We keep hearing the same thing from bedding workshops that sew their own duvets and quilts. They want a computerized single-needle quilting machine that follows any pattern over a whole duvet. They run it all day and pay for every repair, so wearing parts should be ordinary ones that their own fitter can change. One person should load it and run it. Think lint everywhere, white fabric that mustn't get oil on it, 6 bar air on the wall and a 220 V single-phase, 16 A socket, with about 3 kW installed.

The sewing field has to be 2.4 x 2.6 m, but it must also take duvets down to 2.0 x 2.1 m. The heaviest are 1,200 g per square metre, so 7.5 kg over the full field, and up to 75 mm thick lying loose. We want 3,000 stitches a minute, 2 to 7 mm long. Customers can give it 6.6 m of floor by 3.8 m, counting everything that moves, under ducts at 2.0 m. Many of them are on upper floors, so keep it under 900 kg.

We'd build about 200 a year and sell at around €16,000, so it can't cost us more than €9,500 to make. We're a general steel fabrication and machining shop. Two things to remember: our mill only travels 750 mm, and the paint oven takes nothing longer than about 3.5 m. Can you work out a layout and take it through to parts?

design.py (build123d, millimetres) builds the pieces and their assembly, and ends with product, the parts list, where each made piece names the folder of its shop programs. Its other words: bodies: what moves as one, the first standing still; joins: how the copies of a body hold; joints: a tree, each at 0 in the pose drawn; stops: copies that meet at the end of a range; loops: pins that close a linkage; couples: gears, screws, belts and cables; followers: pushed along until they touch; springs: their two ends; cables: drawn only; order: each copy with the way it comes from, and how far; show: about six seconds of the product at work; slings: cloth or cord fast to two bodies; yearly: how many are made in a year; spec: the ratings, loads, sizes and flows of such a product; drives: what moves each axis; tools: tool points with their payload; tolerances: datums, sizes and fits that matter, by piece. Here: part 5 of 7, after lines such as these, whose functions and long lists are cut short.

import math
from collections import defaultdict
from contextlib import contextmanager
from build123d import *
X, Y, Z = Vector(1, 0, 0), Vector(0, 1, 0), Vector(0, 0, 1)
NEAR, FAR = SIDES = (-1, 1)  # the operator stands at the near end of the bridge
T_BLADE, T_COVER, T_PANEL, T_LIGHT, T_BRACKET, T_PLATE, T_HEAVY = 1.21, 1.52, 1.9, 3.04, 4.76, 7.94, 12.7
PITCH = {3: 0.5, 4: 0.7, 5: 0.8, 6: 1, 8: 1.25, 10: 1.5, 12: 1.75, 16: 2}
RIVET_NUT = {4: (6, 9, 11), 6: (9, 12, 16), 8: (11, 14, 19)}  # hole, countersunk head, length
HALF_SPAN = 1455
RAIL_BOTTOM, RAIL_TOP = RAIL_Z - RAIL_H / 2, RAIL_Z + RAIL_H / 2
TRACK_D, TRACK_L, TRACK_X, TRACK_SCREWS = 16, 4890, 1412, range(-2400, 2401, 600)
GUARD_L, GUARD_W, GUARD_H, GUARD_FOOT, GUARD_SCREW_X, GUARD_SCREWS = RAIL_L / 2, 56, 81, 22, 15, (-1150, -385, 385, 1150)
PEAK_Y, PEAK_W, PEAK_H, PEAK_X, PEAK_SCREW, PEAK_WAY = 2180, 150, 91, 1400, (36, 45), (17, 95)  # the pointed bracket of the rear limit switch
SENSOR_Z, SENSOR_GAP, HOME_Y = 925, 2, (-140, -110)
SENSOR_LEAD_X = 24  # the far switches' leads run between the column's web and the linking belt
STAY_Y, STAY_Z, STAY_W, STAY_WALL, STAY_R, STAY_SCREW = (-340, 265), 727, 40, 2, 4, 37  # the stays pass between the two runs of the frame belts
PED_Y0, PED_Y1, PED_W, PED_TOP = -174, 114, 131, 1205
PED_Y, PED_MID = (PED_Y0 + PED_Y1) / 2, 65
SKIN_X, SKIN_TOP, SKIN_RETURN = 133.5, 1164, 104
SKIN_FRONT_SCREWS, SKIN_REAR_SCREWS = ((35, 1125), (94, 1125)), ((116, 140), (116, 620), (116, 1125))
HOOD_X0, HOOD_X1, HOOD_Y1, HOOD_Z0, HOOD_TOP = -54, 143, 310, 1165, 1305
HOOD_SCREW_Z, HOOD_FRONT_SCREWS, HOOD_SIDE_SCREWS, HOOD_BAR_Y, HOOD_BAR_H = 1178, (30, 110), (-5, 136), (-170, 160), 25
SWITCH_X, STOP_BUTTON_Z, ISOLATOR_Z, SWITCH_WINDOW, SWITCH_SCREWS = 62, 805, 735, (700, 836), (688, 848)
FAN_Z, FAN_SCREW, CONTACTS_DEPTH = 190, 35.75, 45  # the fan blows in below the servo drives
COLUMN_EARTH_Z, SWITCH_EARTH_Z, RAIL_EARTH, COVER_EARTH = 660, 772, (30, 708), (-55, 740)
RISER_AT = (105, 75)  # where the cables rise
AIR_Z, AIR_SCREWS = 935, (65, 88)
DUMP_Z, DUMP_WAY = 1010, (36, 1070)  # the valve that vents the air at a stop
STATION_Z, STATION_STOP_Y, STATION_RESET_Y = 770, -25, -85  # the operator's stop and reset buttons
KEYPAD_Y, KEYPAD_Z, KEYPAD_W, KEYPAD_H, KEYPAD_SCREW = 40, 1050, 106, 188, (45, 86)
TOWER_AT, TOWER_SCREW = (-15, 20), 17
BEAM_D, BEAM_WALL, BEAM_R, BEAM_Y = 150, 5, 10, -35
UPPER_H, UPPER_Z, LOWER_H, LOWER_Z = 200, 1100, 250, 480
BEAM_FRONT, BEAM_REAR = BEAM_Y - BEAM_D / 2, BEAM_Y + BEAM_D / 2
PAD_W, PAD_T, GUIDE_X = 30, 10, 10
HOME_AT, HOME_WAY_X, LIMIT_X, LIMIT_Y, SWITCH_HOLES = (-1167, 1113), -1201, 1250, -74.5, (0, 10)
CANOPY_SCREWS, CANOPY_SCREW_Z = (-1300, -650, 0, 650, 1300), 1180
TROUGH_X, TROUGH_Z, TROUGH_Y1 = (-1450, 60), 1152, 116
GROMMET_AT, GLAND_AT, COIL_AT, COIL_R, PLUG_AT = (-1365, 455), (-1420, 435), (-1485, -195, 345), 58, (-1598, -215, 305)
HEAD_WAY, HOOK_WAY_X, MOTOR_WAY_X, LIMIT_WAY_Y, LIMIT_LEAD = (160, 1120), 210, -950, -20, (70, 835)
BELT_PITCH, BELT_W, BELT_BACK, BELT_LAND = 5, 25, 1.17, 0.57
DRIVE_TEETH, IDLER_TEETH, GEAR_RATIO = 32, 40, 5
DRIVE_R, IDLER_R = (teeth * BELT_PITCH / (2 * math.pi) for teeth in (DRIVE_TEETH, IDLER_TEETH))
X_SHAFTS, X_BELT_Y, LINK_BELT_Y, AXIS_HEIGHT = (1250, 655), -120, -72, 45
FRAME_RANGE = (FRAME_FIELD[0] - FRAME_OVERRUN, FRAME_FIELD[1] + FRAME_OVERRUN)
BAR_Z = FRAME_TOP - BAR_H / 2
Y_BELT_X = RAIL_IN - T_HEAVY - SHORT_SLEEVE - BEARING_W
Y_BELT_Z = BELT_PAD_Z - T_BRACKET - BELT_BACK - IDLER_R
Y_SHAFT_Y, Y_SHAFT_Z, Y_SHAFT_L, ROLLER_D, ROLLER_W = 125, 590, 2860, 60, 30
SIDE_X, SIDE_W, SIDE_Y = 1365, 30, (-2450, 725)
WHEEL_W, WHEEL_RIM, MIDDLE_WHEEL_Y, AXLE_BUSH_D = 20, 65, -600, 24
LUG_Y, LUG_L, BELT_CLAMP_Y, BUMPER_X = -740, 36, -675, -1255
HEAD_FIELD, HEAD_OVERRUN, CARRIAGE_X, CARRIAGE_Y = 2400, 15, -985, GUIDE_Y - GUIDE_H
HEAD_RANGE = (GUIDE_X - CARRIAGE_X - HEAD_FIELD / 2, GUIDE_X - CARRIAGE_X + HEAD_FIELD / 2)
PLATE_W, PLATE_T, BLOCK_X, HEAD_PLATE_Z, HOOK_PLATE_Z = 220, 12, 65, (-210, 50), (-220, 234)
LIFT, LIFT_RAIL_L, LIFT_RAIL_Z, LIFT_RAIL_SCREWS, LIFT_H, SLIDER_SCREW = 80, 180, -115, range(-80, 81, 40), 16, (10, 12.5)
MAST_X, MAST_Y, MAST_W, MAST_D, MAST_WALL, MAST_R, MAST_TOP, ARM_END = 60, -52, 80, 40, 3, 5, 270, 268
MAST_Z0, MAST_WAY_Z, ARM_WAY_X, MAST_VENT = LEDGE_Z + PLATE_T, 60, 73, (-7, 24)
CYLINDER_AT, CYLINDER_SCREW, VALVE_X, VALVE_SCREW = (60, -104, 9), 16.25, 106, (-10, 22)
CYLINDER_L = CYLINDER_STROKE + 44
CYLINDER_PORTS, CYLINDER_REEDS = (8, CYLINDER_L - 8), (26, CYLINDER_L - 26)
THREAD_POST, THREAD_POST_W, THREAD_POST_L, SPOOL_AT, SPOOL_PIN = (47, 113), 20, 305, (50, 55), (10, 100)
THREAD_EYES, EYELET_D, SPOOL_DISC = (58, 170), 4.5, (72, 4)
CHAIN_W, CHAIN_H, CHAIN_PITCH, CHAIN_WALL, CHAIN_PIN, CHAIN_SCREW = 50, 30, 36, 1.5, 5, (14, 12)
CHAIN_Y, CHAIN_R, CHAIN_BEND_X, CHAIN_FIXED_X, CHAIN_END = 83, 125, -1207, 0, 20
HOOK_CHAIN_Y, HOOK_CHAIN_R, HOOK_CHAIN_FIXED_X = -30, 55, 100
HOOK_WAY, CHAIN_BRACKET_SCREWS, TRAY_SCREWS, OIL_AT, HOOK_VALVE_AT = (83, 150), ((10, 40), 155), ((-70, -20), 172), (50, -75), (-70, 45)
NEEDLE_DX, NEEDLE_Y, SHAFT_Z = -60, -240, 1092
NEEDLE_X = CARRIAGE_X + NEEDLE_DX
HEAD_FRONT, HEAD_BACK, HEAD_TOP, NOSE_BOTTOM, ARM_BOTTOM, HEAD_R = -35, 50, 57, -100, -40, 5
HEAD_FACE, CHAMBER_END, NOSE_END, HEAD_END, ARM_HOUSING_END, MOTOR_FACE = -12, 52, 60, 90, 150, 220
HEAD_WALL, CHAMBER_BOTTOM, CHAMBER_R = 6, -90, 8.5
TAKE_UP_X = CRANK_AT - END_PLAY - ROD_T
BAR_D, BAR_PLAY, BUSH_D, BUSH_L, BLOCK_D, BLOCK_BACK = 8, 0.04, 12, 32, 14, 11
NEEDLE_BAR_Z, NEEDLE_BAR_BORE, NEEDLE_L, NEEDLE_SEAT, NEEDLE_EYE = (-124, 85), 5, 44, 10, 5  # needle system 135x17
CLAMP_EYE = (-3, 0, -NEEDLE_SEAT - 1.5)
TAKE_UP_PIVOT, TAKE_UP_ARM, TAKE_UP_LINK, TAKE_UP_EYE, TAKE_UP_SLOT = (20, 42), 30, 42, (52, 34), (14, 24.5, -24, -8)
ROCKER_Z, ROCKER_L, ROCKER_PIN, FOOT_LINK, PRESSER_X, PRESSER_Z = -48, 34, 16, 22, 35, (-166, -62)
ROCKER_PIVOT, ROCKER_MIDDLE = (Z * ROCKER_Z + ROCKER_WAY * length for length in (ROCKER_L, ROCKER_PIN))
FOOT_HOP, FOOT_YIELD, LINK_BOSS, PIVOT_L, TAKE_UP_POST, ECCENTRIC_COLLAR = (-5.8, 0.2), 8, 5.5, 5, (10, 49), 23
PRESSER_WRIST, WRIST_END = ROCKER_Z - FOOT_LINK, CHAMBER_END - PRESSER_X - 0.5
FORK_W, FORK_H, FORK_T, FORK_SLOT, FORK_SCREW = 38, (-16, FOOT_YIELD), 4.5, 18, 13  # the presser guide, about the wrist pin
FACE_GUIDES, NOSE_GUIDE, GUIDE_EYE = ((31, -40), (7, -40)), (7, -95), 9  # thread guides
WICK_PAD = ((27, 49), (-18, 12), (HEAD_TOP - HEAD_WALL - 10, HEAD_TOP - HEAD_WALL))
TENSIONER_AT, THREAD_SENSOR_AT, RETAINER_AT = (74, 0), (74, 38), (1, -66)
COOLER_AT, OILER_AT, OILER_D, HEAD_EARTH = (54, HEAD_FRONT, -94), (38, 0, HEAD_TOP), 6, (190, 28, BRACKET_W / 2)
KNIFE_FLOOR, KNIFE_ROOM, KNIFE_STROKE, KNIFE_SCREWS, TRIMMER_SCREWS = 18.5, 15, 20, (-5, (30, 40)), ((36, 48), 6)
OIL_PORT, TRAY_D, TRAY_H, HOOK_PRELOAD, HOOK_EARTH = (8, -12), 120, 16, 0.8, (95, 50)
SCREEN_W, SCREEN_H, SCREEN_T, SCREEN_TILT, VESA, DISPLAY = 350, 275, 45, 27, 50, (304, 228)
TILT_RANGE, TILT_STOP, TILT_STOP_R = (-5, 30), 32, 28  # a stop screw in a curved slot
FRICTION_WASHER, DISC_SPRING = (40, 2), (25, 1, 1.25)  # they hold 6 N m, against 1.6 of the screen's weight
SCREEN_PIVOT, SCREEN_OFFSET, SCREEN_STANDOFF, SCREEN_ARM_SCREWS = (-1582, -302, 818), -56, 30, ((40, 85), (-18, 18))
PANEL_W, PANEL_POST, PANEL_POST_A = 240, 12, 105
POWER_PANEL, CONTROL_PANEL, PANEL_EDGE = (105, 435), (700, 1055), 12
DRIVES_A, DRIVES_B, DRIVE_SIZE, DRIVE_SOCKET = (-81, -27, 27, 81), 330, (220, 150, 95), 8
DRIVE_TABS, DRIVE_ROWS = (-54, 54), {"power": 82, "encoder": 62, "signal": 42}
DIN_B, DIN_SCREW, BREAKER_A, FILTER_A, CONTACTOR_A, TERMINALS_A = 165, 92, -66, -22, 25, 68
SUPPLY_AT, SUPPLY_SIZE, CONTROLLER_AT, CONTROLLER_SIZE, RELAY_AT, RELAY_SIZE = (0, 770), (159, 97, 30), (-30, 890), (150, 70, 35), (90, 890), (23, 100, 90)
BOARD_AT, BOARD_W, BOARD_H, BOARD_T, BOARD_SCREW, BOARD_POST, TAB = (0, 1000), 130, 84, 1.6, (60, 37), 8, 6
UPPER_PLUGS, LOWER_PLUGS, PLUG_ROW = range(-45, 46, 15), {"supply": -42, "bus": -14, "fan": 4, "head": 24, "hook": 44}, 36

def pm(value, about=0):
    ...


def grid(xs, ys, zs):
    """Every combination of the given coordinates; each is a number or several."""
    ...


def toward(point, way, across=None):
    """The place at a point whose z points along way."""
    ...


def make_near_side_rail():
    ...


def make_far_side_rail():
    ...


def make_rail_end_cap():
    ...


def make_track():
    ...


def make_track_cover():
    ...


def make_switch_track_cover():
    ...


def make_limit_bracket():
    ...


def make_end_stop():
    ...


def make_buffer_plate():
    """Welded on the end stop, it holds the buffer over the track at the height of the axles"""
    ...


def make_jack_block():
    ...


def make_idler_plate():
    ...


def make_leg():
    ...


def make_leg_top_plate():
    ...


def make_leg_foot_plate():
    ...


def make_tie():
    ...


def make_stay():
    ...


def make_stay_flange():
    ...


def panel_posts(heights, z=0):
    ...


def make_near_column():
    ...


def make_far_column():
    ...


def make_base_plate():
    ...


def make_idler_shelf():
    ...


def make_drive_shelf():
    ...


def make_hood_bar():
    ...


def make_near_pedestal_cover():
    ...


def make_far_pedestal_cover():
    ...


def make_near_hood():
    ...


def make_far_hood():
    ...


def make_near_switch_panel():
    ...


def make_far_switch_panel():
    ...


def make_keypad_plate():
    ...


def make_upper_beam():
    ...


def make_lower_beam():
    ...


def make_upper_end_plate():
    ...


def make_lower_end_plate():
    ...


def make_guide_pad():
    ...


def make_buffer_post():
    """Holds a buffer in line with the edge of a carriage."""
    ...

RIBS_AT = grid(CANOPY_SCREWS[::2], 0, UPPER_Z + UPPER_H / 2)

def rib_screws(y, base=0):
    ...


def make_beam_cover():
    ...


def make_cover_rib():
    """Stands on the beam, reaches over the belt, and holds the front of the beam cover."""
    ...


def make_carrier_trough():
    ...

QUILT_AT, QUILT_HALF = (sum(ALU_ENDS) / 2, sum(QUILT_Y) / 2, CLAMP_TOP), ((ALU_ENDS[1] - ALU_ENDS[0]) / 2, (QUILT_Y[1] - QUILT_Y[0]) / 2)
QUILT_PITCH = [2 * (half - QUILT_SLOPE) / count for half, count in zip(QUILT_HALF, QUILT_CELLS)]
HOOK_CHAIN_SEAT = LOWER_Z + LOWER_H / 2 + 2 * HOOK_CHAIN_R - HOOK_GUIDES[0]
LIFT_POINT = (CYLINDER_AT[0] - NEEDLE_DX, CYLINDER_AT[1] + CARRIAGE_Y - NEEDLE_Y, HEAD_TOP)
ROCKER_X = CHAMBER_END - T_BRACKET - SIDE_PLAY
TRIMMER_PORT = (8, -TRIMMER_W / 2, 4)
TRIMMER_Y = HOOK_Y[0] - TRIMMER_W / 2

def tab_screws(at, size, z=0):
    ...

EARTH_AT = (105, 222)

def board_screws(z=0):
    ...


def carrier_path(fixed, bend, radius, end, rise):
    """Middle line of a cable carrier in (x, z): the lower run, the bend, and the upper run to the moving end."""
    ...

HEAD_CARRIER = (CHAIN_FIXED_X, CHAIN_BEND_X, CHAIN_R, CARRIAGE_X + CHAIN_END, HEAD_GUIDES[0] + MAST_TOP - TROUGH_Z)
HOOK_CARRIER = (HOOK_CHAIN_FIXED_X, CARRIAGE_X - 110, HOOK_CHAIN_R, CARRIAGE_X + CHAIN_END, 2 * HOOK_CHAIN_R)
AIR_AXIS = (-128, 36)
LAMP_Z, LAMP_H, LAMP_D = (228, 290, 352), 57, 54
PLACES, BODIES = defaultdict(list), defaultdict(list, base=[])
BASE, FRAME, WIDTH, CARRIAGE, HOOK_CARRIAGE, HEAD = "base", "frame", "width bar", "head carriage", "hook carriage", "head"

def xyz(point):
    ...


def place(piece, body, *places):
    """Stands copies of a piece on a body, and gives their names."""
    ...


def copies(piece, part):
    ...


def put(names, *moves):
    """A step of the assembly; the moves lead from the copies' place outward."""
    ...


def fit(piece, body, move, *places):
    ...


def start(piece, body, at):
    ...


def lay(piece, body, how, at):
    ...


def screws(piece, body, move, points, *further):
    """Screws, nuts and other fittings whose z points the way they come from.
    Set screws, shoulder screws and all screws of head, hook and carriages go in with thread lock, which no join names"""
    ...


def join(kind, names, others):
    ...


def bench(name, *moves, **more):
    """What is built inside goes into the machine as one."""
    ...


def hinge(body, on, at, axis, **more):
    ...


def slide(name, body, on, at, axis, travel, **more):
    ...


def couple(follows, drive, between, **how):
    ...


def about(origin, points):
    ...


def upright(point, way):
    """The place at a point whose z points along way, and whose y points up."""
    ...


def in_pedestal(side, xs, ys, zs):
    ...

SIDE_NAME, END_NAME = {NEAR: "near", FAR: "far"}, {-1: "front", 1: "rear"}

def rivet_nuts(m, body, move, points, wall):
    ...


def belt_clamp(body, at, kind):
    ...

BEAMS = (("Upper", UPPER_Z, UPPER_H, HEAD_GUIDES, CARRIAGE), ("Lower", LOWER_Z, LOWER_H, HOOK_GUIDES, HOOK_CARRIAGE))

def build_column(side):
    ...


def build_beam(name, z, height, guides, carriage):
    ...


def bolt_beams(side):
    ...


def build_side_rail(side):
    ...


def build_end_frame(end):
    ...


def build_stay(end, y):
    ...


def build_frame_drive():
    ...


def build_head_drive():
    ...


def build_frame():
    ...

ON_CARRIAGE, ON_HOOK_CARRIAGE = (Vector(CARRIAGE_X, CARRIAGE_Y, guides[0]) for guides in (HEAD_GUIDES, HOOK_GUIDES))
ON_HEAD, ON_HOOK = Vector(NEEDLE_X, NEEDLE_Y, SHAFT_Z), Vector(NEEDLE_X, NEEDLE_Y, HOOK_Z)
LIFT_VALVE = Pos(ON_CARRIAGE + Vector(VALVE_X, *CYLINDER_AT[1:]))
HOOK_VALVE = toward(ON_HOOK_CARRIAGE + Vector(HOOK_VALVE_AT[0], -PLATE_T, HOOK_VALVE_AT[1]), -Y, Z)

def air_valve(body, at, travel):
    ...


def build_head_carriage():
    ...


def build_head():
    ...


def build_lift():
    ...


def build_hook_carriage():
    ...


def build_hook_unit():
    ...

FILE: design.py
def thread_belts(head_pulley, hook_pulley):
    """The long belts are open, and their two ends meet under the clamp; each is drawn as a closed loop"""
    per_mm = 360 / (DRIVE_TEETH * BELT_PITCH)
    for k, (name, body, z, wheel) in enumerate(zip(("head", "hook"), (CARRIAGE, HOOK_CARRIAGE), X_SHAFTS, (head_pulley, hook_pulley)), 1):
        band, = lay("Carriage belt", BASE, "threaded", (0, X_BELT_Y, z))
        clamp = belt_clamp(body, Pos(CARRIAGE_X, X_BELT_Y, z - DRIVE_R + BELT_LAND), "Cap screw M5x20")
        shaft = "upper pulley shaft" if body == CARRIAGE else "lower pulley shaft"
        couple(f"{name} belt idler", shaft, [f"Head belt idler-{k}"] + wheel, belt=band)
        if body == CARRIAGE:
            couple(shaft, "head travel", wheel + clamp, belt=band, ratio=-per_mm)
        else:
            couple("hook travel", shaft, clamp + wheel, belt=band, ratio=-1 / per_mm)
    for k, side in enumerate(SIDES):
        band, = lay("Frame belt", BASE, "threaded", (side * Y_BELT_X, 0, Y_BELT_Z))
        clamp = belt_clamp(FRAME, toward((side * Y_BELT_X, BELT_CLAMP_Y, Y_BELT_Z + IDLER_R - BELT_LAND), -Z, Y), "Cap screw M5x16")
        wheel = [f"Clamp pulley-{k + 2}"]
        for n, end in enumerate(SIDES, 2 * k + 1):
            couple(f"{SIDE_NAME[side]} {END_NAME[end]} idler", "cross shaft", [f"Frame belt idler-{n}"] + wheel, belt=band)
            couple(f"{SIDE_NAME[side]} {END_NAME[end]} roller", "cross shaft", [f"Belt roller-{n}"] + wheel, belt=band, crossed=True)
        if side == NEAR:
            couple("cross shaft", "frame travel", wheel + clamp, belt=band, ratio=-per_mm)


# ---------------------------------------------------------------- controls and covers

PANELS = upright(*in_pedestal(NEAR, T_PLATE + PANEL_POST + T_BRACKET, PED_Y, 0), -X)
AIR_BRANCH = upright(*in_pedestal(NEAR, SWITCH_X, PED_Y1 - T_PLATE, UPPER_Z), -Y)
DUMP_VALVE = toward(*in_pedestal(NEAR, SWITCH_X, PED_Y1, DUMP_Z), Y, X)
SCREEN_AT = Pos(Vector(SCREEN_PIVOT) - X * FRICTION_WASHER[1]) * Rot(SCREEN_TILT, 0, 0)


def panel_device(piece, at, size, tabs=None):
    fit(piece, BASE, -X * 120, PANELS * Pos(*at))
    screws("Button screw M4x8", BASE, -X * 120, about(PANELS, tab_screws((tabs or at[0], at[1]), size, 3)))


def build_controls():
    posts = lambda z: about(PANELS, panel_posts(POWER_PANEL, z) + panel_posts(CONTROL_PANEL, z))
    screws("Earth stud", BASE, -X * 150, in_pedestal(NEAR, 0, *RAIL_EARTH))
    screws("Earth stud", BASE, -Y * 25, in_pedestal(NEAR, SWITCH_X, PED_Y1 - T_PLATE, COLUMN_EARTH_Z), -X * 150)
    screws("Panel standoff", BASE, -X * 150, posts(-PANEL_POST - T_BRACKET))
    with bench("power panel", -X * 150):
        start("Power panel", BASE, PANELS)
        panel_device("Servo drive", (0, DRIVES_B), DRIVE_SIZE, DRIVE_TABS)
        rail = fit("Mounting rail", BASE, -X * 120, PANELS * Pos(0, DIN_B))
        screws("Button screw M4x8", BASE, -X * 120, about(PANELS, grid(pm(DIN_SCREW), DIN_B, 1) + grid(*EARTH_AT, 0)))
        for piece, a in (("Circuit breaker", BREAKER_A), ("Mains filter", FILTER_A), ("Contactor", CONTACTOR_A), ("Terminal row", TERMINALS_A)):
            join("clamp", fit(piece, BASE, -Y * 220, PANELS * Pos(a, DIN_B)), rail)
    with bench("control panel", -X * 150):
        start("Control panel", BASE, PANELS)
        panel_device("Power supply", SUPPLY_AT, SUPPLY_SIZE)
        panel_device("Motion controller", CONTROLLER_AT, CONTROLLER_SIZE)
        panel_device("Safety relay", RELAY_AT, RELAY_SIZE)
        screws("Board standoff", BASE, -X * 120, about(PANELS, board_screws()))
        fit("Interface board", BASE, -X * 120, PANELS * Pos(*BOARD_AT, BOARD_POST))
        screws("Button screw M3x6", BASE, -X * 120, about(PANELS, board_screws(BOARD_POST + BOARD_T)))
    screws("Cap screw M5x12", BASE, -X * 150, posts(0))
    for side in SIDES:
        with bench(f"{SIDE_NAME[side]} switch panel", Y * 100):
            start(f"{SIDE_NAME[side].title()} switch panel", BASE, *in_pedestal(side, SWITCH_X, PED_Y1, 0))
            if side == NEAR:  # earth screw
                screws("Button screw M4x8", BASE, Y * 30, in_pedestal(side, SWITCH_X, PED_Y1 + T_PANEL, SWITCH_EARTH_Z))
                screws("Nut M4", BASE, -Y * 30, in_pedestal(side, SWITCH_X, PED_Y1, SWITCH_EARTH_Z))
            for knob, contacts, z in (("Stop button", "Stop button contacts", STOP_BUTTON_Z), ("Isolator handle", "Isolator contacts", ISOLATOR_Z))[:2 if side == NEAR else 1]:
                at = upright(*in_pedestal(side, SWITCH_X, PED_Y1 + T_PANEL, z), Y)
                fit(knob, BASE, Y * 50, at)
                fit(contacts, BASE, -Y * 50, at)
        screws("Button screw M5x10", BASE, Y * 50, in_pedestal(side, SWITCH_X, PED_Y1 + T_PANEL, SWITCH_SCREWS))
    fit("Filter fan", BASE, Y * 50, upright(*in_pedestal(NEAR, SWITCH_X, PED_Y1, FAN_Z), Y))
    screws("Button screw M4x30", BASE, Y * 50, in_pedestal(NEAR, pm(FAN_SCREW, SWITCH_X), PED_Y1 + 25, pm(FAN_SCREW, FAN_Z)))
    seat = Vector(-HALF_SPAN, PED_Y1, AIR_Z)
    put(place("Air regulator", BASE, seat) + place("Air filter bowl", BASE, seat + Vector(AIR_AXIS)) + place("Air inlet", BASE, seat + Vector(AIR_AXIS)), Y * 50)
    screws("Button screw M5x10", BASE, Y * 80, in_pedestal(NEAR, AIR_SCREWS, PED_Y1 + 3, AIR_Z))
    put(place("Air branch", BASE, AIR_BRANCH), -Y * 25, -X * 150)
    air_valve(BASE, DUMP_VALVE, 90)
    join("snap", screws("Flange grommet", BASE, Y * 90, in_pedestal(NEAR, DUMP_WAY[0], PED_Y1, DUMP_WAY[1])), ["Near column-1"])
    tip = SIDE_X + SIDE_W / 2 + SENSOR_GAP
    screws("Barrel switch", BASE, X * 230, grid(tip, HOME_Y, SENSOR_Z))
    screws("Switch nut", BASE, -X * 90, grid(HALF_SPAN, HOME_Y, SENSOR_Z))


CARRIERS = {CARRIAGE: (HEAD_CARRIER, Vector(0, CHAIN_Y, TROUGH_Z + CHAIN_H / 2)),
            HOOK_CARRIAGE: (HOOK_CARRIER, Vector(0, HOOK_CHAIN_Y, LOWER_Z + (LOWER_H + CHAIN_H) / 2))}


def carrier_end(body, point):
    bracket = fit("Carrier end", body, Z * 40, point)
    screws(f"Button screw M4x{8 if body == BASE else 16}", body, Z * 40, about(point, grid(CHAIN_SCREW[0], pm(CHAIN_SCREW[1]), 3 - CHAIN_H / 2)))
    return bracket


def fit_hook_carrier():
    (fixed, _, _, end, rise), seat = CARRIERS[HOOK_CARRIAGE]
    with bench("carrier bracket", Y * 300, Z * 1000):
        bracket = start("Carrier bracket", HOOK_CARRIAGE, ON_HOOK_CARRIAGE + Z * HOOK_CHAIN_SEAT)
        rivet_nuts(4, HOOK_CARRIAGE, Z * 50, about(seat, grid(end + CHAIN_SCREW[0], pm(CHAIN_SCREW[1]), rise - CHAIN_H / 2)), bracket)
        ends = carrier_end(HOOK_CARRIAGE, seat + Vector(end, 0, rise))
    screws("Button screw M5x10", HOOK_CARRIAGE, Y * 300, about(ON_HOOK_CARRIAGE, grid(CHAIN_BRACKET_SCREWS[0], T_LIGHT, CHAIN_BRACKET_SCREWS[1])))
    ends += carrier_end(BASE, seat + X * fixed)
    join("snap", put(place("Hook cable carrier", BASE, seat), -X * 30, Y * 180, Z * 1000), ends)


def fit_head_carrier():
    (fixed, _, _, end, rise), seat = CARRIERS[CARRIAGE]
    ends = carrier_end(CARRIAGE, seat + Vector(end, 0, rise)) + carrier_end(BASE, seat + X * fixed)
    screws("Nut M4", BASE, -Z * 30, grid(fixed + CHAIN_SCREW[0], pm(CHAIN_SCREW[1], CHAIN_Y), TROUGH_Z - T_COVER))
    join("snap", put(place("Head cable carrier", BASE, seat), -X * 30, Z * 40, Y * 300), ends)


def build_tower_hood():
    foot, = in_pedestal(NEAR, *TOWER_AT, HOOD_TOP)
    with bench("hood with tower", Z * 600):
        box = start("Near hood", BASE, -X * HALF_SPAN)
        join("snap", screws("Sheet grommet", BASE, -Z * 160, [foot - Z * T_COVER]), box)
        put(place("Tower stem", BASE, foot) + [place(f"{colour} lamp", BASE, foot + Z * z)[0] for colour, z in zip(("Green", "Amber", "Red"), LAMP_Z)], Z * 30)
        screws("Button screw M4x8", BASE, -Z * 160, about(foot, grid(pm(TOWER_SCREW), 0, -T_COVER)))


def build_earthed_cover():
    with bench("near pedestal cover", -X * 200):
        cover = start("Near pedestal cover", BASE, -X * HALF_SPAN)
        join("weld", screws("Weld stud", BASE, X * 150, in_pedestal(NEAR, SKIN_X, *COVER_EARTH)), cover)
        screws("Nut M5", BASE, X * 150, in_pedestal(NEAR, SKIN_X - 2, *COVER_EARTH))  # on the earth wire's lug
        for knob, contacts, y in (("Stop button", "Station stop contacts", STATION_STOP_Y), ("Reset button", "Reset contacts", STATION_RESET_Y)):
            at = upright(*in_pedestal(NEAR, SKIN_X + T_COVER, y, STATION_Z), -X)
            fit(knob, BASE, -X * 50, at)
            fit(contacts, BASE, X * 150, at)

def close_covers():
    for side in SIDES:
        for end in SIDES:
            at = toward((side * HALF_SPAN, end * GUARD_L / 2, RAIL_TOP), Z, -X * side)
            if (side, end) == (NEAR, 1):
                cover = fit("Switch track cover", BASE, Y * 2600, at)
                join("snap", screws("Sheet grommet", BASE, X * 12, [(T_COVER - HALF_SPAN, *LIMIT_LEAD)], Y * 2600), cover)
                join("snap", screws("Sheet grommet", BASE, Z * 30, [(PEAK_WAY[0] - HALF_SPAN, PEAK_Y - PEAK_WAY[1], RAIL_TOP + GUARD_H)]), cover)
            else:
                fit("Track cover", BASE, Y * end * 2600, at)
            screws("Button screw M4x8", BASE, Z * 100, about(at, grid(GUARD_SCREW_X, GUARD_SCREWS, T_COVER)))
    peak = Vector(-PEAK_X, PEAK_Y, RAIL_TOP + GUARD_H)
    fit("Limit bracket", BASE, Z * 30, peak)
    screws("Tapping screw", BASE, Z * 110, about(peak, grid(-PEAK_SCREW[0], pm(PEAK_SCREW[1]), T_PANEL)))
    screws("Short barrel switch", BASE, -X * 80, [(-SIDE_X - SIDE_W / 2 - SENSOR_GAP, PEAK_Y, SENSOR_Z)])
    screws("Switch nut", BASE, X * 30, [(-PEAK_X, PEAK_Y, SENSOR_Z)])
    screws("Switch nut", BASE, -X * 60, [(-PEAK_X - T_PANEL, PEAK_Y, SENSOR_Z)])
    with bench("beam cover", Z * 60, -X * 3100):
        start("Beam cover", BASE, Z * HOOD_Z0)
        fit("Cover rib", BASE, -Z * 150, *RIBS_AT)
        screws("Button screw M4x6", BASE, -Y * 30, rib_screws(PED_Y0 - T_COVER))
    fit("Carrier trough", BASE, Y * 100, Z * TROUGH_Z)
    screws("Button screw M5x10", BASE, Y * 100, [(x, BEAM_REAR + T_COVER * (2 if x < TROUGH_X[1] else 1), CANOPY_SCREW_Z) for x in CANOPY_SCREWS])
    fit_head_carrier()
    for side in SIDES:
        out = X * side
        if side == NEAR:
            build_earthed_cover()
        else:
            fit("Far pedestal cover", BASE, out * 200, out * HALF_SPAN)
        screws("Button screw M8x10", BASE, -Y * 30, [p for x, z in SKIN_FRONT_SCREWS for p in in_pedestal(side, x, PED_Y0 - T_COVER, z)])
        screws("Button screw M5x10", BASE, Y * 30, [p for x, z in SKIN_REAR_SCREWS for p in in_pedestal(side, x, PED_Y1 + T_COVER, z)])
        if side == NEAR:
            build_tower_hood()
        else:
            fit("Far hood", BASE, Z * 600, out * HALF_SPAN)
        screws("Button screw M5x10", BASE, -Y * 30, in_pedestal(side, HOOD_FRONT_SCREWS, PED_Y0 - T_COVER, HOOD_SCREW_Z))
        screws("Button screw M5x10", BASE, out * 30, in_pedestal(side, HOOD_X1 + T_COVER, HOOD_SIDE_SCREWS, HOOD_SCREW_Z))


def build_operator_station():
    plate = upright(*in_pedestal(NEAR, SKIN_X + T_COVER, KEYPAD_Y, KEYPAD_Z), -X)
    seat = fit("Keypad plate", BASE, -X * 30, plate)
    screws("Tapping screw", BASE, -X * 30, about(plate, grid(pm(KEYPAD_SCREW[0]), pm(KEYPAD_SCREW[1]), T_PANEL)))
    join("glue", put([place(piece, BASE, plate * Pos(0, 0, T_PANEL))[0] for piece in ("Keypad", "Keypad keys")], -X * 30)[:1], seat)
    fit("Mains plug", BASE, -X * 300, PLUG_AT)
    pivot = Vector(SCREEN_PIVOT)
    with bench("screen arm", -Y * 50):
        start("Screen arm", BASE, pivot)
        screws("Cap screw M10x35", BASE, X * 100, [pivot + X * T_PLATE])
    screws("Cap screw M6x16", BASE, -Y * 200, in_pedestal(NEAR, SCREEN_ARM_SCREWS[0], PED_Y0 - T_PLATE, [pivot.Z + z for z in SCREEN_ARM_SCREWS[1]]))
    washer = screws("Friction washer", BASE, -X * 60, [pivot])
    with bench("touchscreen", -X * 300):
        back = -Plane(SCREEN_AT).z_dir
        case, *front = put([place(f"Screen {part}", "screen", SCREEN_AT * Pos(SCREEN_OFFSET, 0, SCREEN_STANDOFF))[0] for part in ("case", "bezel", "display")])
        join("glue", front, [case])
        cradle = fit("Screen cradle", "screen", back * 30, SCREEN_AT)
        screws("Button screw M4x12", "screen", back * 70, about(SCREEN_AT, grid(pm(VESA, SCREEN_OFFSET - 12), pm(VESA), SCREEN_STANDOFF - T_BRACKET)))
    cheek = pivot - X * (FRICTION_WASHER[1] + T_BRACKET)
    screws("Disc spring", BASE, -X * 250, [cheek])
    screws("Lock nut", BASE, -X * 250, [cheek - X * DISC_SPRING[2]])
    screws("Tilt stop screw", BASE, -X * 250, [pivot + (Y * TILT_STOP_R).rotate(Axis.X, TILT_STOP)])
    hinge("screen", BASE, pivot, X, range=list(TILT_RANGE), holds_by=washer + cradle)


def thread_up(clips):
    seat = ON_CARRIAGE + Vector(*SPOOL_AT, MAST_TOP)
    disc = join("rests", fit("Spool disc", CARRIAGE, Z * 120, seat), ["Mast arm-1"])
    join("rests", put([place(piece, CARRIAGE, seat + Z * SPOOL_DISC[1])[0] for piece in ("Cone core", "Thread cone")], Z * 120)[:1], disc)
    join("clamp", clips, lay("Quilt", FRAME, "opened", QUILT_AT))  # it is the clips that open, one by one


# ---------------------------------------------------------------- the axes, and the order of assembly

# The ranges are those of the widest and longest quilt. The lifted head passes over the clips, so the axes home at any setting;
# the controller lowers it only inside the quilt that is loaded.
slide("frame travel", FRAME, BASE, (-TRACK_X, MIDDLE_WHEEL_Y, BAR_Z), Y, FRAME_RANGE)
slide("head travel", CARRIAGE, BASE, ON_CARRIAGE, X, HEAD_RANGE)
slide("hook travel", HOOK_CARRIAGE, BASE, ON_HOOK_CARRIAGE, X, HEAD_RANGE)
slide("head lift", HEAD, CARRIAGE, ON_HEAD + Vector(LIFT_POINT), Z, (-LIFT, 0))

build_column(NEAR)
for beam in BEAMS:
    build_beam(*beam)
bolt_beams(NEAR)
build_column(FAR)
bolt_beams(FAR)
for each in SIDES:
    build_side_rail(each)
for each in SIDES:
    build_end_frame(each)
frame_motor = build_frame_drive()
travel_motor, *carriage_pulleys = build_head_drive()
quilt_clips = build_frame()
build_head_carriage()
needle_motor = build_head()
lift_cylinder = build_lift()
build_hook_carriage()
hook_motor, trimmer_cylinder = build_hook_unit()
fit_hook_carrier()
for each, stay_y in zip(SIDES, STAY_Y):
    build_stay(each, stay_y)
thread_belts(*carriage_pulleys)
build_controls()
close_covers()
build_operator_station()
thread_up(quilt_clips)


# ---------------------------------------------------------------- cables, hoses and thread

CABLES = []
BLACK, ORANGE, VIOLET, RED = "black rubber", "#d9731a rubber", "#6a3d9a rubber", "#d65a5a rubber"
BROWN, BLUE, EARTH = "#6b4226 rubber", "#2a4fb0 rubber", "#8fb52a rubber"
LANES = [Vector(p) * 7 for p in ((0, 0, 0), (1, -1, 0), (-1, 1, 0), (0, 1, -1), (0, -1, 1), (1, 0, -1), (-1, 0, 1))]  # side by side in a bundle


def on(body, *points, lane=0):
    return [(body, Vector(p) + LANES[lane]) for p in points]


def lead(d, finish, *runs):
    """A cable from corner to corner, each rounded to four diameters where there is room."""
    corners = [corner for run in runs for corner in run]
    spans = [b - a for (_, a), (_, b) in zip(corners, corners[1:])]
    through = [(*corners[0], spans[0])]
    for k, (before, after) in enumerate(zip(spans, spans[1:]), 1):
        room = min(before.length * (0.9 if k == 1 else 0.48), after.length * (0.9 if k == len(spans) - 1 else 0.48))
        (body, point), r = corners[k], min(4 * d, room)
        through += [(body, point - before.normalized() * r, before), (body, point + after.normalized() * r, after)]
    through.append((*corners[-1], spans[-1]))
    CABLES.append({"d": d, "finish": finish, "through": [[body, xyz(point), xyz(way.normalized())] for body, point, way in through]})


def panel(*points):
    return on(BASE, *about(PANELS, points))


def riser(side, *heights, lane=0):
    """Up or down a pedestal, through the cut-outs of its shelves."""
    return on(BASE, *in_pedestal(side, *RISER_AT, heights), lane=lane)


def beam_way(z, x, lane=0):
    """From the near pedestal along the inside of a beam."""
    return on(BASE, (-HALF_SPAN - PED_MID, BEAM_Y, z), (x, BEAM_Y, z), lane=lane)


def carrier_way(body, lane):
    (fixed, bend, radius, end, rise), seat = CARRIERS[body]
    path, beside = carrier_path(fixed, bend, radius, end, rise), seat + Y * 8.5 * (lane - 2)
    first = (fixed - bend) / path.length
    points = [beside + X * p.X + Z * p.Y for p in (path @ (first + (1 - first) * k / 8) for k in range(9))]
    return on(BASE, beside + X * (fixed + 50), *points[:4]) + on(body, *points[4:])


def to_head(lane, hand):
    """Through the upper beam, the carrier, the arm and the mast, and out of its left (-1) or right (1) side."""
    (x, z), level, hole = HEAD_WAY, MAST_TOP - MAST_D / 2, (ARM_WAY_X, CHAIN_Y - CARRIAGE_Y)
    inside = [(*hole, MAST_TOP + 30), (*hole, level), (MAST_X, MAST_Y, level), (MAST_X, MAST_Y, MAST_WAY_Z)]
    return (beam_way(UPPER_Z, x - 60, lane) + on(BASE, (x, BEAM_Y, z), (x, CHAIN_Y, z), (x - 30, CHAIN_Y, TROUGH_Z + CHAIN_H / 2), lane=lane)
            + carrier_way(CARRIAGE, lane) + on(CARRIAGE, *about(ON_CARRIAGE, inside + [(MAST_X + hand * 75, MAST_Y, MAST_WAY_Z)]), lane=lane))


def to_hook(lane):
    """Through the lower beam, the carrier and the carriage plate, and down its front."""
    (x, z), y = HOOK_WAY, HOOK_CHAIN_Y - CARRIAGE_Y
    return (beam_way(LOWER_Z, HOOK_WAY_X, lane) + on(BASE, CARRIERS[HOOK_CARRIAGE][1] + Vector(HOOK_WAY_X, 0, 25), lane=lane)
            + carrier_way(HOOK_CARRIAGE, lane) + on(HOOK_CARRIAGE, *about(ON_HOOK_CARRIAGE, [(x, y, z), (x, -36, z), (x, -36, 78)]), lane=lane))


def socket(body, motor, size, length, y, *approach):
    """Into a servo's power or encoder socket, from behind."""
    piece, number = motor[0].rsplit("-", 1)
    return on(body, *about(PLACES[piece][int(number) - 1], [*approach, (size / 2 + 7, y, -length - 6), (size / 2 + 7, y, 34 - length)]))


def wire_mains():
    above, below, face = DIN_B + 29, DIN_B - 29, 52
    jumper = lambda a, b, row: lead(4, BROWN, panel((a, row, face), (a, row, face + 25), (b, row, face + 25), (b, row, face)))
    coil = [Vector(COIL_AT) + (-Z * COIL_R).rotate(Axis.Y, 45 * k) - Y * 1.1 * k for k in range(-1, 19)]
    gland, back = Vector(GLAND_AT[0], BEAM_FRONT, GLAND_AT[1]), PED_Y1 + T_PANEL - CONTACTS_DEPTH
    isolator = lambda z: on(BASE, *in_pedestal(NEAR, SWITCH_X + 10, (back - 45, back), z))
    lead(9, BLACK, on(BASE, Vector(PLUG_AT) - Z * 8, Vector(PLUG_AT) + Z * 40, Vector(PLUG_AT) + Vector(45, 0, 95), *coil[::-1], gland - Y * 70, gland + Y * 45,
                      (GLAND_AT[0], BEAM_Y, LOWER_Z - 22), (-HALF_SPAN - RISER_AT[0], BEAM_Y, LOWER_Z - 22)), riser(NEAR, 560, 660), isolator(ISOLATOR_Z - 10))
    lead(7, BLACK, isolator(ISOLATOR_Z + 10)[::-1], riser(NEAR, 680, 450, lane=1), panel((-115, 410, 80), (-115, above, 80), (BREAKER_A - 9, above, 80), (BREAKER_A - 9, above, face)))
    jumper(BREAKER_A + 9, FILTER_A - 9, below)
    jumper(FILTER_A + 9, CONTACTOR_A - 9, above)
    jumper(CONTACTOR_A + 9, TERMINALS_A - 9, below)
    foot, depth = DRIVES_B - DRIVE_SIZE[1] / 2 - DRIVE_SOCKET, DRIVE_ROWS["power"]
    lead(7, BLACK, panel((TERMINALS_A - 9, above, face), (TERMINALS_A - 9, above, depth), (0, foot - 30, depth), (0, foot, depth)))
    lead(3, EARTH, panel((TERMINALS_A + 9, above, face), (TERMINALS_A + 9, above, 72), (*EARTH_AT, 72), (*EARTH_AT, 2)))
    stud = lambda x, z: on(BASE, *in_pedestal(NEAR, SWITCH_X + x, (PED_Y1 - T_PLATE - 2, 60), COLUMN_EARTH_Z + z))
    lead(3, EARTH, isolator(ISOLATOR_Z - 10)[::-1], stud(5, 0)[::-1])  # the cord's earth core
    lead(3, EARTH, stud(0, -5), riser(NEAR, 630, 450, lane=3), panel((-126, 410, 90), (-126, below - 20, 90), (TERMINALS_A + 9, below - 20, 90), (TERMINALS_A + 9, below, 70), (TERMINALS_A + 9, below, face)))
    lead(3, EARTH, stud(0, 5), on(BASE, *in_pedestal(NEAR, SWITCH_X - 12, 55, SWITCH_EARTH_Z), *in_pedestal(NEAR, SWITCH_X, (85, PED_Y1 - 6), SWITCH_EARTH_Z)))
    lead(3, EARTH, stud(-5, 0), on(BASE, *in_pedestal(NEAR, 16, RAIL_EARTH[0], (COLUMN_EARTH_Z, RAIL_EARTH[1] - 3)), *in_pedestal(NEAR, 7, RAIL_EARTH[0], RAIL_EARTH[1] - 3)))
    lead(3, EARTH, stud(4, 4), on(BASE, *in_pedestal(NEAR, 90, COVER_EARTH[0], COLUMN_EARTH_Z), *in_pedestal(NEAR, SKIN_X - 3, COVER_EARTH[0], (COVER_EARTH[1] - 40, COVER_EARTH[1] - 4))))
    lead(3, EARTH, stud(-4, 4), riser(NEAR, 780, UPPER_Z, lane=6), to_head(4, 1), on(HEAD, *about(ON_HEAD + Vector(HEAD_EARTH), [(90, -10, 60), (40, 0, 8), (4, 0, 4)])))
    lead(3, EARTH, stud(4, -4), riser(NEAR, 630, 540, lane=4), to_hook(4), on(HOOK_CARRIAGE, *about(ON_HOOK_CARRIAGE, grid(HOOK_EARTH[0], -PLATE_T - 4, HOOK_EARTH[1] + 4))))
    low = SUPPLY_AT[1] - SUPPLY_SIZE[1] / 2
    lead(5, BROWN, panel((FILTER_A - 9, above, face), (FILTER_A - 9, above, 70), (-123, 240, 70), (-123, 410, 70)), riser(NEAR, 450, 650, lane=2), panel((-40, 680, 15), (-40, low, 15)))


def drive_socket(k, row):
    return panel(*grid(DRIVES_A[k], (DRIVES_B + DRIVE_SIZE[1] / 2 + DRIVE_SOCKET, LOWER_Z - 10), DRIVE_ROWS[row]))


def wire_servos():
    for lane, (row, d, finish, y) in enumerate((("power", 7, BLACK, -9), ("encoder", 6, BLACK, 9))):
        drive = lambda k: drive_socket(k, row)
        lead(d, finish, drive(0), riser(NEAR, 560, UPPER_Z, lane=3 + lane), to_head(lane, 1), socket(HEAD, needle_motor, 80, 145, y, (40, -90, -170)))
        lead(d, finish, drive(1), to_hook(lane), socket(HOOK_CARRIAGE, hook_motor, 60, 115, y, (46, 54, -135)))
        lead(d, finish, drive(2), beam_way(LOWER_Z + 20, MOTOR_WAY_X - 60, lane), on(BASE, *grid(MOTOR_WAY_X, (BEAM_Y, Y_SHAFT_Y), LOWER_Z), lane=lane), socket(BASE, frame_motor, 80, 145, y))
        lead(d, finish, drive(3), beam_way(LOWER_Z + 20, HALF_SPAN + PED_MID, 3 + lane), riser(FAR, 560, 1150, lane=lane),
             socket(BASE, travel_motor, 80, 145, y, (50, -70, 75 + y), (50, -30, 75 + y), (66, y - 22, -151)))


def board_terminal(k):
    """Leaves the k-th of the interface board's upper row of sockets."""
    a, b = UPPER_PLUGS[k], BOARD_AT[1] + PLUG_ROW
    return panel((a, b, BOARD_POST + BOARD_T), (a, b, 45), (a, UPPER_Z, 85))


def wire_controls():
    def link(d, finish, a, b, rise=30):
        depth = max(a[2], b[2]) + rise
        lead(d, finish, panel(a, (*a[:2], depth), (*b[:2], depth), b))

    supply = lambda a: (a, SUPPLY_AT[1] + 42, SUPPLY_SIZE[2])
    port = lambda k, b=0: (CONTROLLER_AT[0] - 54 + 36 * k, CONTROLLER_AT[1] + b, CONTROLLER_SIZE[2] + 5)
    board = lambda plug: (LOWER_PLUGS[plug], BOARD_AT[1] - PLUG_ROW, BOARD_POST + BOARD_T)
    relay = lambda a, b: [(RELAY_AT[0] + a, RELAY_AT[1] + b, RELAY_SIZE[2] + rise) for rise in (-2, 12)]
    out_of = lambda at: panel(at, (*at[:2], 80))
    link(4, BLUE, supply(20), port(3))
    link(4, BLUE, supply(-66), board("supply"), 45)
    link(4, BLUE, supply(50), relay(-7, -42)[0], 14)
    link(4, VIOLET, port(2), board("bus"))
    lead(4, VIOLET, out_of(port(1)), riser(NEAR, 860, 560, lane=5), drive_socket(0, "signal")[::-1])
    coil, down = (CONTACTOR_A + 9, DIN_B + 29), lambda b: (RELAY_AT[0] + 7, b, 95)
    lead(4, BLUE, panel(*relay(7, -42), down(715)), riser(NEAR, 690, 560, lane=6), panel((116, 440, 102), (116, 235, 102), (*coil, 100), (*coil, 52)))
    lead(4, ORANGE, panel(*relay(7, -32), down(700)), riser(NEAR, 675, 560, lane=4), drive_socket(3, "signal")[::-1])
    link(4, ORANGE, relay(-7, 32)[0], port(3, 4), 14)
    for a, y in ((-7, STATION_STOP_Y), (0, STATION_RESET_Y)):
        lead(4, ORANGE, panel(*relay(a, -32)), on(BASE, *in_pedestal(NEAR, SKIN_X - 20, y, (STATION_Z + 65, STATION_Z + 20))))
    lead(4, ORANGE, panel(*relay(-7, 42), (0, 1030, 80)), on(BASE, *in_pedestal(NEAR, DUMP_WAY[0], (PED_Y1 - 45, PED_Y1 + 40), DUMP_WAY[1]), *about(DUMP_VALVE, grid(19, (-40, -8), 65))))
    back = PED_Y1 + T_PANEL - CONTACTS_DEPTH
    button = lambda side: on(BASE, *in_pedestal(side, SWITCH_X + 5, (back - 40, back), STOP_BUTTON_Z))
    lead(4, ORANGE, panel(*relay(0, -42)), button(NEAR))
    lead(4, ORANGE, panel(*relay(0, 42), (20, UPPER_Z, 95)), beam_way(UPPER_Z - 22, HALF_SPAN + PED_MID), button(FAR))
    lead(4, VIOLET, out_of(port(0, 4)), on(BASE, *in_pedestal(NEAR, (100, SKIN_X + T_COVER + T_PANEL), KEYPAD_Y, KEYPAD_Z)))
    (x, z), under = GROMMET_AT, lambda *points: on("screen", *about(SCREEN_AT * Pos(0, 0, SCREEN_STANDOFF), points))
    for lane, source, rise in ((5, port(0, -4), [(-1410, -190, 330), (-1503, -186, 330), (-1500, -190, 700)]), (6, supply(-10), [(-1420, -185, 380), (-1440, -184, 520), (-1475, -200, 690)])):
        lead(6, BLACK, out_of(source), riser(NEAR, 780, 560, lane=lane - 4), beam_way(LOWER_Z - 12, x, lane), on(BASE, (x, BEAM_Y - 40, z), (x, -175, z), lane=lane), on(BASE, *rise),
             under((0, -70, -60), (-100, -120 + 9 * lane - 45, -100), (-190, -120 + 9 * lane - 45, -50), (-190, -120 + 9 * lane - 45, 0)))


def wire_board():
    """Tower, fan, the six travel switches, and one cable with several cores to each carriage."""
    tower, = in_pedestal(NEAR, *TOWER_AT, HOOD_TOP)
    lead(5, BLACK, board_terminal(0), riser(NEAR, 1160, 1250), on(BASE, tower - Z * 50, tower + Z * 20))
    x, z = HOME_AT
    lead(4, BLACK, board_terminal(1), beam_way(z + 10, x - 70), on(BASE, (HOME_WAY_X, BEAM_Y - 25, z), (HOME_WAY_X, BEAM_FRONT - 11, z), (x - 18, BEAM_FRONT - 11, z)))
    level = UPPER_Z + UPPER_H / 2 + 10
    for k, x in enumerate(pm(LIMIT_X, GUIDE_X), 2):
        lead(4, BLACK, board_terminal(k), beam_way(UPPER_Z + 24, x, k - 1), on(BASE, (x, LIMIT_WAY_Y, level - 45), (x, LIMIT_WAY_Y, level), (x, LIMIT_Y + 18, level)))
    for k, y in enumerate(HOME_Y, 4):
        lead(4, BLACK, board_terminal(k), beam_way(UPPER_Z - 22, HALF_SPAN + SENSOR_LEAD_X - LANES[k - 3].X, k - 3), on(BASE, *in_pedestal(FAR, (SENSOR_LEAD_X, 7), y, SENSOR_Z)))
    x, y = PEAK_WAY[0] - HALF_SPAN, PEAK_Y - PEAK_WAY[1]
    lead(3, BLACK, board_terminal(6)[:2], on(BASE, *in_pedestal(NEAR, 60, LIMIT_LEAD[0], CONTROL_PANEL[1] + 20), *in_pedestal(NEAR, 16, LIMIT_LEAD[0], (CONTROL_PANEL[1] + 20, LIMIT_LEAD[1])), (x, *LIMIT_LEAD), (x, y, LIMIT_LEAD[1]), (x, y, SENSOR_Z),
                                              (x, PEAK_Y, SENSOR_Z), (-SIDE_X - SIDE_W / 2 - SENSOR_GAP - 40, PEAK_Y, SENSOR_Z)))
    low = lambda plug: panel(*grid(LOWER_PLUGS[plug], BOARD_AT[1] - PLUG_ROW, (BOARD_POST + BOARD_T, 70)))
    lead(3, BLUE, low("fan"), riser(NEAR, 900, 570, lane=1), on(BASE, *in_pedestal(NEAR, SWITCH_X, PED_Y1 - 15, (LOWER_Z, FAN_Z)), *in_pedestal(NEAR, SWITCH_X, PED_Y1 + 3, FAN_Z)))
    lead(6, BLACK, low("head"), panel((LOWER_PLUGS["head"], UPPER_Z, 85)), to_head(3, 1), on(CARRIAGE, *about(LIFT_VALVE, [(60, 40, 55), (60, 0, 65), (27, 0, 65)])))
    for z in CYLINDER_REEDS:  # reed switches
        lead(3, BLACK, on(CARRIAGE, *about(LIFT_VALVE, [(20, 0, 74), (20, 0, CYLINDER_L + 14)]), *about(ON_CARRIAGE + Vector(CYLINDER_AT), [(-42, 0, CYLINDER_L + 14), (-42, 0, z), (-27, 0, z)])))
    x, z = THREAD_SENSOR_AT  # its lead and the tension release's hang in loops, which the lift takes up
    lead(3, BLACK, on(CARRIAGE, *about(LIFT_VALVE, [(20, -8, 65), (20, -45, 65), (0, -45, -30)])),
         on(HEAD, *about(ON_HEAD, [(150, -54, -40), (x + 38, -48, -40), (x + 38, HEAD_FRONT - 4, z), (x + 10, HEAD_FRONT - 4, z)])))
    x, z = TENSIONER_AT
    lead(3, BLACK, on(CARRIAGE, *about(LIFT_VALVE, [(15, -8, 60), (15, -40, 60), (-3, -40, -30)])), on(HEAD, *about(ON_HEAD, [(140, -44, -30), (x + 32, -40, -30), (x + 32, HEAD_FRONT - 3, z), (x + 8, HEAD_FRONT - 3, z)])))
    lead(6, BLACK, low("hook"), riser(NEAR, 900, 560, lane=2), to_hook(2), on(HOOK_CARRIAGE, *about(HOOK_VALVE, [(19, -60, 65), (19, -8, 65)])))
    pump = ON_HOOK_CARRIAGE + Vector(OIL_AT[0], -PLATE_T, OIL_AT[1])
    lead(3, BLACK, on(HOOK_CARRIAGE, *about(HOOK_VALVE, [(19, 0, 74), (19, 0, 95)]), *about(pump, [(-12, -75, 35), (-12, -37, 35)])))
    lead(3, "#d9c98a rubber", on(HOOK_CARRIAGE, *about(pump, [(17, -24, 28), (17, -24, 70)]), *about(ON_HOOK, [(OIL_PORT[0] + 60, -56, -200), *grid(OIL_PORT[0], (-56, -14.5), OIL_PORT[1])])))


def lay_hoses():
    """Air at 6 bar. Without current the lift valve holds the head up; the needle cooler blows while it is down. The dump valve's second port is plugged."""
    outlet = lambda side: on(BASE, *about(AIR_BRANCH, grid(5.5 * side, 0, (28, 66))))
    lead(6, RED, on(BASE, *in_pedestal(NEAR, (98, 12), PED_Y1 + AIR_AXIS[1] + 10, AIR_Z), *about(DUMP_VALVE, grid((50, 19), 0, 25))))
    lead(6, RED, on(BASE, *about(DUMP_VALVE, [(0, -26, 36)]), *about(AIR_BRANCH, grid(0, 0, (-T_PLATE - 36, -20)))))
    loop = [(-215, -42, 30), (-195, -42, -22), (-90, -85, 0), (20, -160, 25), (150, -160, 30)]
    lead(6, RED, outlet(1), to_head(2, -1), on(CARRIAGE, *about(ON_CARRIAGE, loop), *about(LIFT_VALVE, [(48, 0, 25), (19, 0, 25)])))
    for port, z in zip((14, 36), CYLINDER_PORTS):
        lead(6, RED, on(CARRIAGE, *about(LIFT_VALVE, grid(0, (-26, -62), port)), *about(ON_CARRIAGE + Vector(CYLINDER_AT), grid(0, (-62, -39), z))))
    lead(6, RED, on(CARRIAGE, *about(ON_CARRIAGE + Vector(CYLINDER_AT), [*grid((-6, -58), -32, CYLINDER_PORTS[1]), *grid((-70, -140), -32, 38)])),  # a loop for the lift
         on(HEAD, *about(ON_HEAD, [(-20, -55, 80), *grid(COOLER_AT[0], HEAD_FRONT - 20, (80, -25)), *grid(COOLER_AT[0], HEAD_FRONT - 8, (-60, COOLER_AT[2] + 18))])))
    lead(6, RED, outlet(-1), riser(NEAR, 1000, 560), to_hook(3), on(HOOK_CARRIAGE, *about(HOOK_VALVE, [(42, -30, 25), (42, 0, 25), (19, 0, 25)])))
    lead(4, RED, on(HOOK_CARRIAGE, *about(HOOK_VALVE, [(0, -26, 36), (0, -85, 36), (0, -85, 125)]), *about(ON_HOOK, grid((78, 54), TRIMMER_Y, TRIMMER_SCREWS[1] + 4))))
    port = ON_HOOK + Vector(0, TRIMMER_Y, TRIMMER_SCREWS[1]) + TRIMMER_PORT
    lead(4, RED, on(HOOK_CARRIAGE, *about(HOOK_VALVE, [(0, -26, 14), (0, -70, 14), (0, -70, 146)]), port - Y * 18, port))


def lay_wicks():
    """From the felt under the oiler, along the chamber's rear wall, to the three bushes, the pivots of take-up and rocker, and the presser guide."""
    wall, roof, floor, bar = HEAD_BACK - HEAD_WALL - 2, WICK_PAD[2][1] - 2, CHAMBER_BOTTOM + 1.2, BAR_D / 2
    wick = lambda x, *points: lead(2, "#d8d4c8 fabric", on(HEAD, *about(ON_HEAD, [(x, WICK_PAD[1][1], roof), (x, wall - 6, roof), *points])))
    under_bush = HEAD_TOP + 3 - BUSH_L
    wick(29, (TAKE_UP_X + 2, wall - 6, TAKE_UP_PIVOT[1]), (TAKE_UP_X + 2, TAKE_UP_PIVOT[0] + 5, TAKE_UP_PIVOT[1]))
    wick(32, (32, wall, under_bush), (0, wall, under_bush), (0, bar, under_bush))
    wick(35, (35, wall, 20), (0, wall, floor + 12), (0, wall - 12, floor), (0, bar, floor))
    wick(38, (38, wall, 20), (PRESSER_X, wall, floor + 12), (PRESSER_X, wall - 12, floor), (PRESSER_X, bar, floor))
    wick(47, (47, wall, 20), (ROCKER_X + 2, wall, ROCKER_Z + 20), ROCKER_PIVOT + Vector(ROCKER_X + 2, 0, LINK_BOSS))
    on_fork = PRESSER_WRIST + FORK_H[1] + 1
    wick(44, *grid(44, wall, (20, on_fork)), *grid(CHAMBER_END - FORK_T / 2, (FORK_W / 2, bar), on_fork))


def thread_needle():
    """Between the two face guides the take-up pays out 143, and the loop round the basket takes 120."""
    eyes = [(THREAD_POST[0], THREAD_POST[1] - d, MAST_TOP + THREAD_POST_L + rise) for d, rise in zip(sorted(THREAD_EYES * 2), (-6, 9, 9, -6))]
    discs = [(THREAD_SENSOR_AT[0] + 7, HEAD_FRONT - 8, THREAD_SENSOR_AT[1]), (TENSIONER_AT[0] + 7, HEAD_FRONT - 8, TENSIONER_AT[1] - 10)]
    guide = lambda at, way: on(HEAD, *about(ON_HEAD + Vector(at[0], HEAD_FRONT - GUIDE_EYE, at[1]), (-way * 2, way * 2)))
    clamp, eye = Vector(CLAMP_EYE), Z * (NEEDLE_EYE - NEEDLE_L)
    lead(0.4, "white plastic", on(CARRIAGE, *about(ON_CARRIAGE, [(SPOOL_AT[0], SPOOL_AT[1] - 18, MAST_TOP + 112)] + eyes)), on(HEAD, *about(ON_HEAD, discs)),
         guide(FACE_GUIDES[0], -X), on("take-up lever", *about(PLACES["Take-up lever"][0], grid(*TAKE_UP_EYE, (T_PLATE + 3, -3)))), guide(FACE_GUIDES[1], -Z), guide(NOSE_GUIDE, -Z),
         on("needle bar", *about(ON_HEAD + Z * NEEDLE_BAR_Z[0], [clamp - Y * 2, clamp + Y * 1.5, eye - X * 1.5, eye])))


wire_mains()
wire_servos()
wire_controls()
wire_board()
lay_hoses()
lay_wicks()
thread_needle()


# ---------------------------------------------------------------- materials and bought units

S235, DC01, C45, ALLOY = "mild steel S235", "steel DC01", "steel C45", "alloy steel 42CrMo4"
SHAFTING, FREE_CUTTING, TOOL_STEEL, STAINLESS = "hardened shaft steel", "free-cutting steel 11SMnPb30", "tool steel O1", "stainless steel 304"
AL6061, AL6063, BRONZE, POM = "aluminium 6061-T6", "aluminium 6063-T6", "phosphor bronze", "acetal (POM)"
AL7075, BEARING_STEEL = "aluminium 7075-T6", "bearing steel 100Cr6"

WHITE, YELLOW, GREY = "#e9e9eb paint", "#dc9a06 paint", "#9a9ca0 paint"
FOOT = "levelling foot 90, M16 x 70, 15 kN"
GUIDE = "profile rail and carriage 20, standard, 2640 long, 17.8 kN"
LIFT_GUIDE = "profile rail and carriage miniature 15, standard, 180 long, 4.61 kN"
BEARING_UNIT = "oval flange bearing unit UCFL204, bore 20"
SERVO = "AC servo motor 80, 220 V 750 W, 2.4 N m, 7.2 peak, 3000 rpm, with 17-bit encoder"
HOOK_SERVO = "AC servo motor 60, 220 V 400 W, 1.27 N m, 3.8 peak, 3000 rpm, with 17-bit encoder"
REDUCER = "planetary reducer 80, ratio 5, 50 N m, clamp hub for a 19 mm shaft"
LIFT_CYLINDER = "compact air cylinder 32 x 85, inside thread M8, with pilot check and two reed switches"
TRIMMER = "guided miniature air cylinder 10 x 20, double acting"
AIR_SET = "air filter regulator G1/4, 10 bar, with shut-off elbow and bracket"
HOOK = "rotary hook with bobbin basket, large capacity, for an 8 mm shaft"
CONE = "cone of polyester sewing thread 40/2, 5000 m"
SCREEN = "touchscreen panel computer 15 inch, 24 V 30 W, VESA 100"
TOWER = "signal tower, LED lamps red, amber and green, 24 V 5 W"
KEYPAD = "self-adhesive jog keypad, 24 V 1 W, RS-485"
STOP_BUTTON = "latching emergency stop switch, mushroom 40, two break contacts"
ISOLATOR = "main isolator, rotary cam switch 25 A, 2-pole, 22 mm mounting"
RESET_BUTTON = "flush push button switch 22 mm, 24 V, one make contact"


def bought(name, material, finish, grams, threads=None, **more):
    return {"bought": name, "material": material, "finish": finish, "grams": grams, **({"threads": threads} if threads else {}), **more}


def male(d, root, tip, pitch=None):
    return [{"male": True, "d": d, "pitch": pitch or PITCH[d], "from": [0, 0, root], "to": [0, 0, tip]}]


def tapped(m, depth, way, points, pitch=None):
    return [{"male": False, "d": m, "pitch": pitch or PITCH[m], "from": xyz(p), "to": xyz(Vector(p) + way * depth)} for p in points]


def dowel_places(points):
    return {"features": [{"at": xyz(p), "d": 5, "position": 0.02} for p in points]}


def shoulder_screw(d, length, m, thread, grams):
    return bought(f"shoulder bolt {d} x {length} with thread M{m} x {thread}", "hardened steel", "blackened steel", grams, male(m, 0, -thread))


def rivet_nut(m, grip, grams):
    return bought(f"blind rivet nut M{m}, countersunk head, sheet {grip}, steel", "zinc steel", "zinc steel", grams, tapped(m, m + 1, Z, [(0, 0, -RIVET_NUT[m][2])]))


def standoff(m, length):
    return bought(f"hexagon standoff M{m} x {length}, male and female", "brass", "nickel", m * length / 12, male(m, 0, -m - 2) + tapped(m, m + 3, -Z, [(0, 0, length)]))


def pulley(teeth, width, bore, hub, screw_z, grams):
    return bought(f"timing pulley HTD 5M, {teeth} teeth, {width} mm belt, bore {bore}", "aluminium", "aluminium", grams, tapped(5, (hub - bore) / 2, -Y, [(0, hub / 2, screw_z)]))


def timing_belt(size, grams):
    return bought(f"timing belt HTD 5M, {size}", "rubber", "black rubber", grams, flexible=True)


def grommet(hole, wall, grams):
    return bought(f"rubber grommet for a {hole} mm hole, {wall:.2g} mm wall", "rubber", "black rubber", grams)


def barrel_switch(length, finish):
    return bought(f"inductive proximity switch M12 x {length}, 24 V, 4 mm", "brass", finish, length / 2, male(12, 6, length, 1))


def seam_row(k):
    return round(NEEDLE_Y - QUILT_AT[1] - k * QUILT_PITCH[1])


def seam_column(k):
    return round(QUILT_AT[0] + k * QUILT_PITCH[0] - NEEDLE_X)


if __name__ == "__main__":
    assembly = Compound(children=[
        *copies("Near side rail", make_near_side_rail()),  # Near side rail
        *copies("Far side rail", make_far_side_rail()),  # Far side rail
        *copies("Rail end cap", make_rail_end_cap()),  # Rail end cap
        *copies("Track", make_track()),  # Track
        *copies("Track cover", make_track_cover()),  # Track cover
        *copies("Switch track cover", make_switch_track_cover()),  # Switch track cover
        *copies("Limit bracket", make_limit_bracket()),  # Limit bracket
        *copies("End stop", make_end_stop()),  # End stop
        *copies("Buffer plate", make_buffer_plate()),  # Buffer plate
        *copies("Jack block", make_jack_block()),  # Jack block
        *copies("Idler plate", make_idler_plate()),  # Idler plate
        *copies("Leg", make_leg()),  # Leg
        *copies("Leg top plate", make_leg_top_plate()),  # Leg top plate
        *copies("Leg foot plate", make_leg_foot_plate()),  # Leg foot plate
        *copies("Tie", make_tie()),  # Tie
        *copies("Stay", make_stay()),  # Stay
        *copies("Stay flange", make_stay_flange()),  # Stay flange
        *copies("Near column", make_near_column()),  # Near column
        *copies("Far column", make_far_column()),  # Far column
        *copies("Base plate", make_base_plate()),  # Base plate
        *copies("Idler shelf", make_idler_shelf()),  # Idler shelf
        *copies("Drive shelf", make_drive_shelf()),  # Drive shelf
        *copies("Hood bar", make_hood_bar()),  # Hood bar
        *copies("Near pedestal cover", make_near_pedestal_cover()),  # Near pedestal cover
        *copies("Far pedestal cover", make_far_pedestal_cover()),  # Far pedestal cover
        *copies("Near hood", make_near_hood()),  # Near hood
        *copies("Far hood", make_far_hood()),  # Far hood
        *copies("Near switch panel", make_near_switch_panel()),  # Near switch panel
        *copies("Far switch panel", make_far_switch_panel()),  # Far switch panel
        *copies("Keypad plate", make_keypad_plate()),  # Keypad plate
        *copies("Upper beam", make_upper_beam()),  # Upper beam
        *copies("Lower beam", make_lower_beam()),  # Lower beam
        *copies("Upper end plate", make_upper_end_plate()),  # Upper end plate
        *copies("Lower end plate", make_lower_end_plate()),  # Lower end plate
        *copies("Guide pad", make_guide_pad()),  # Guide pad
        *copies("Buffer post", make_buffer_post()),  # Buffer post
        *copies("Beam cover", make_beam_cover()),  # Beam cover
        *copies("Cover rib", make_cover_rib()),  # Cover rib
        *copies("Carrier trough", make_carrier_trough()),  # Carrier trough
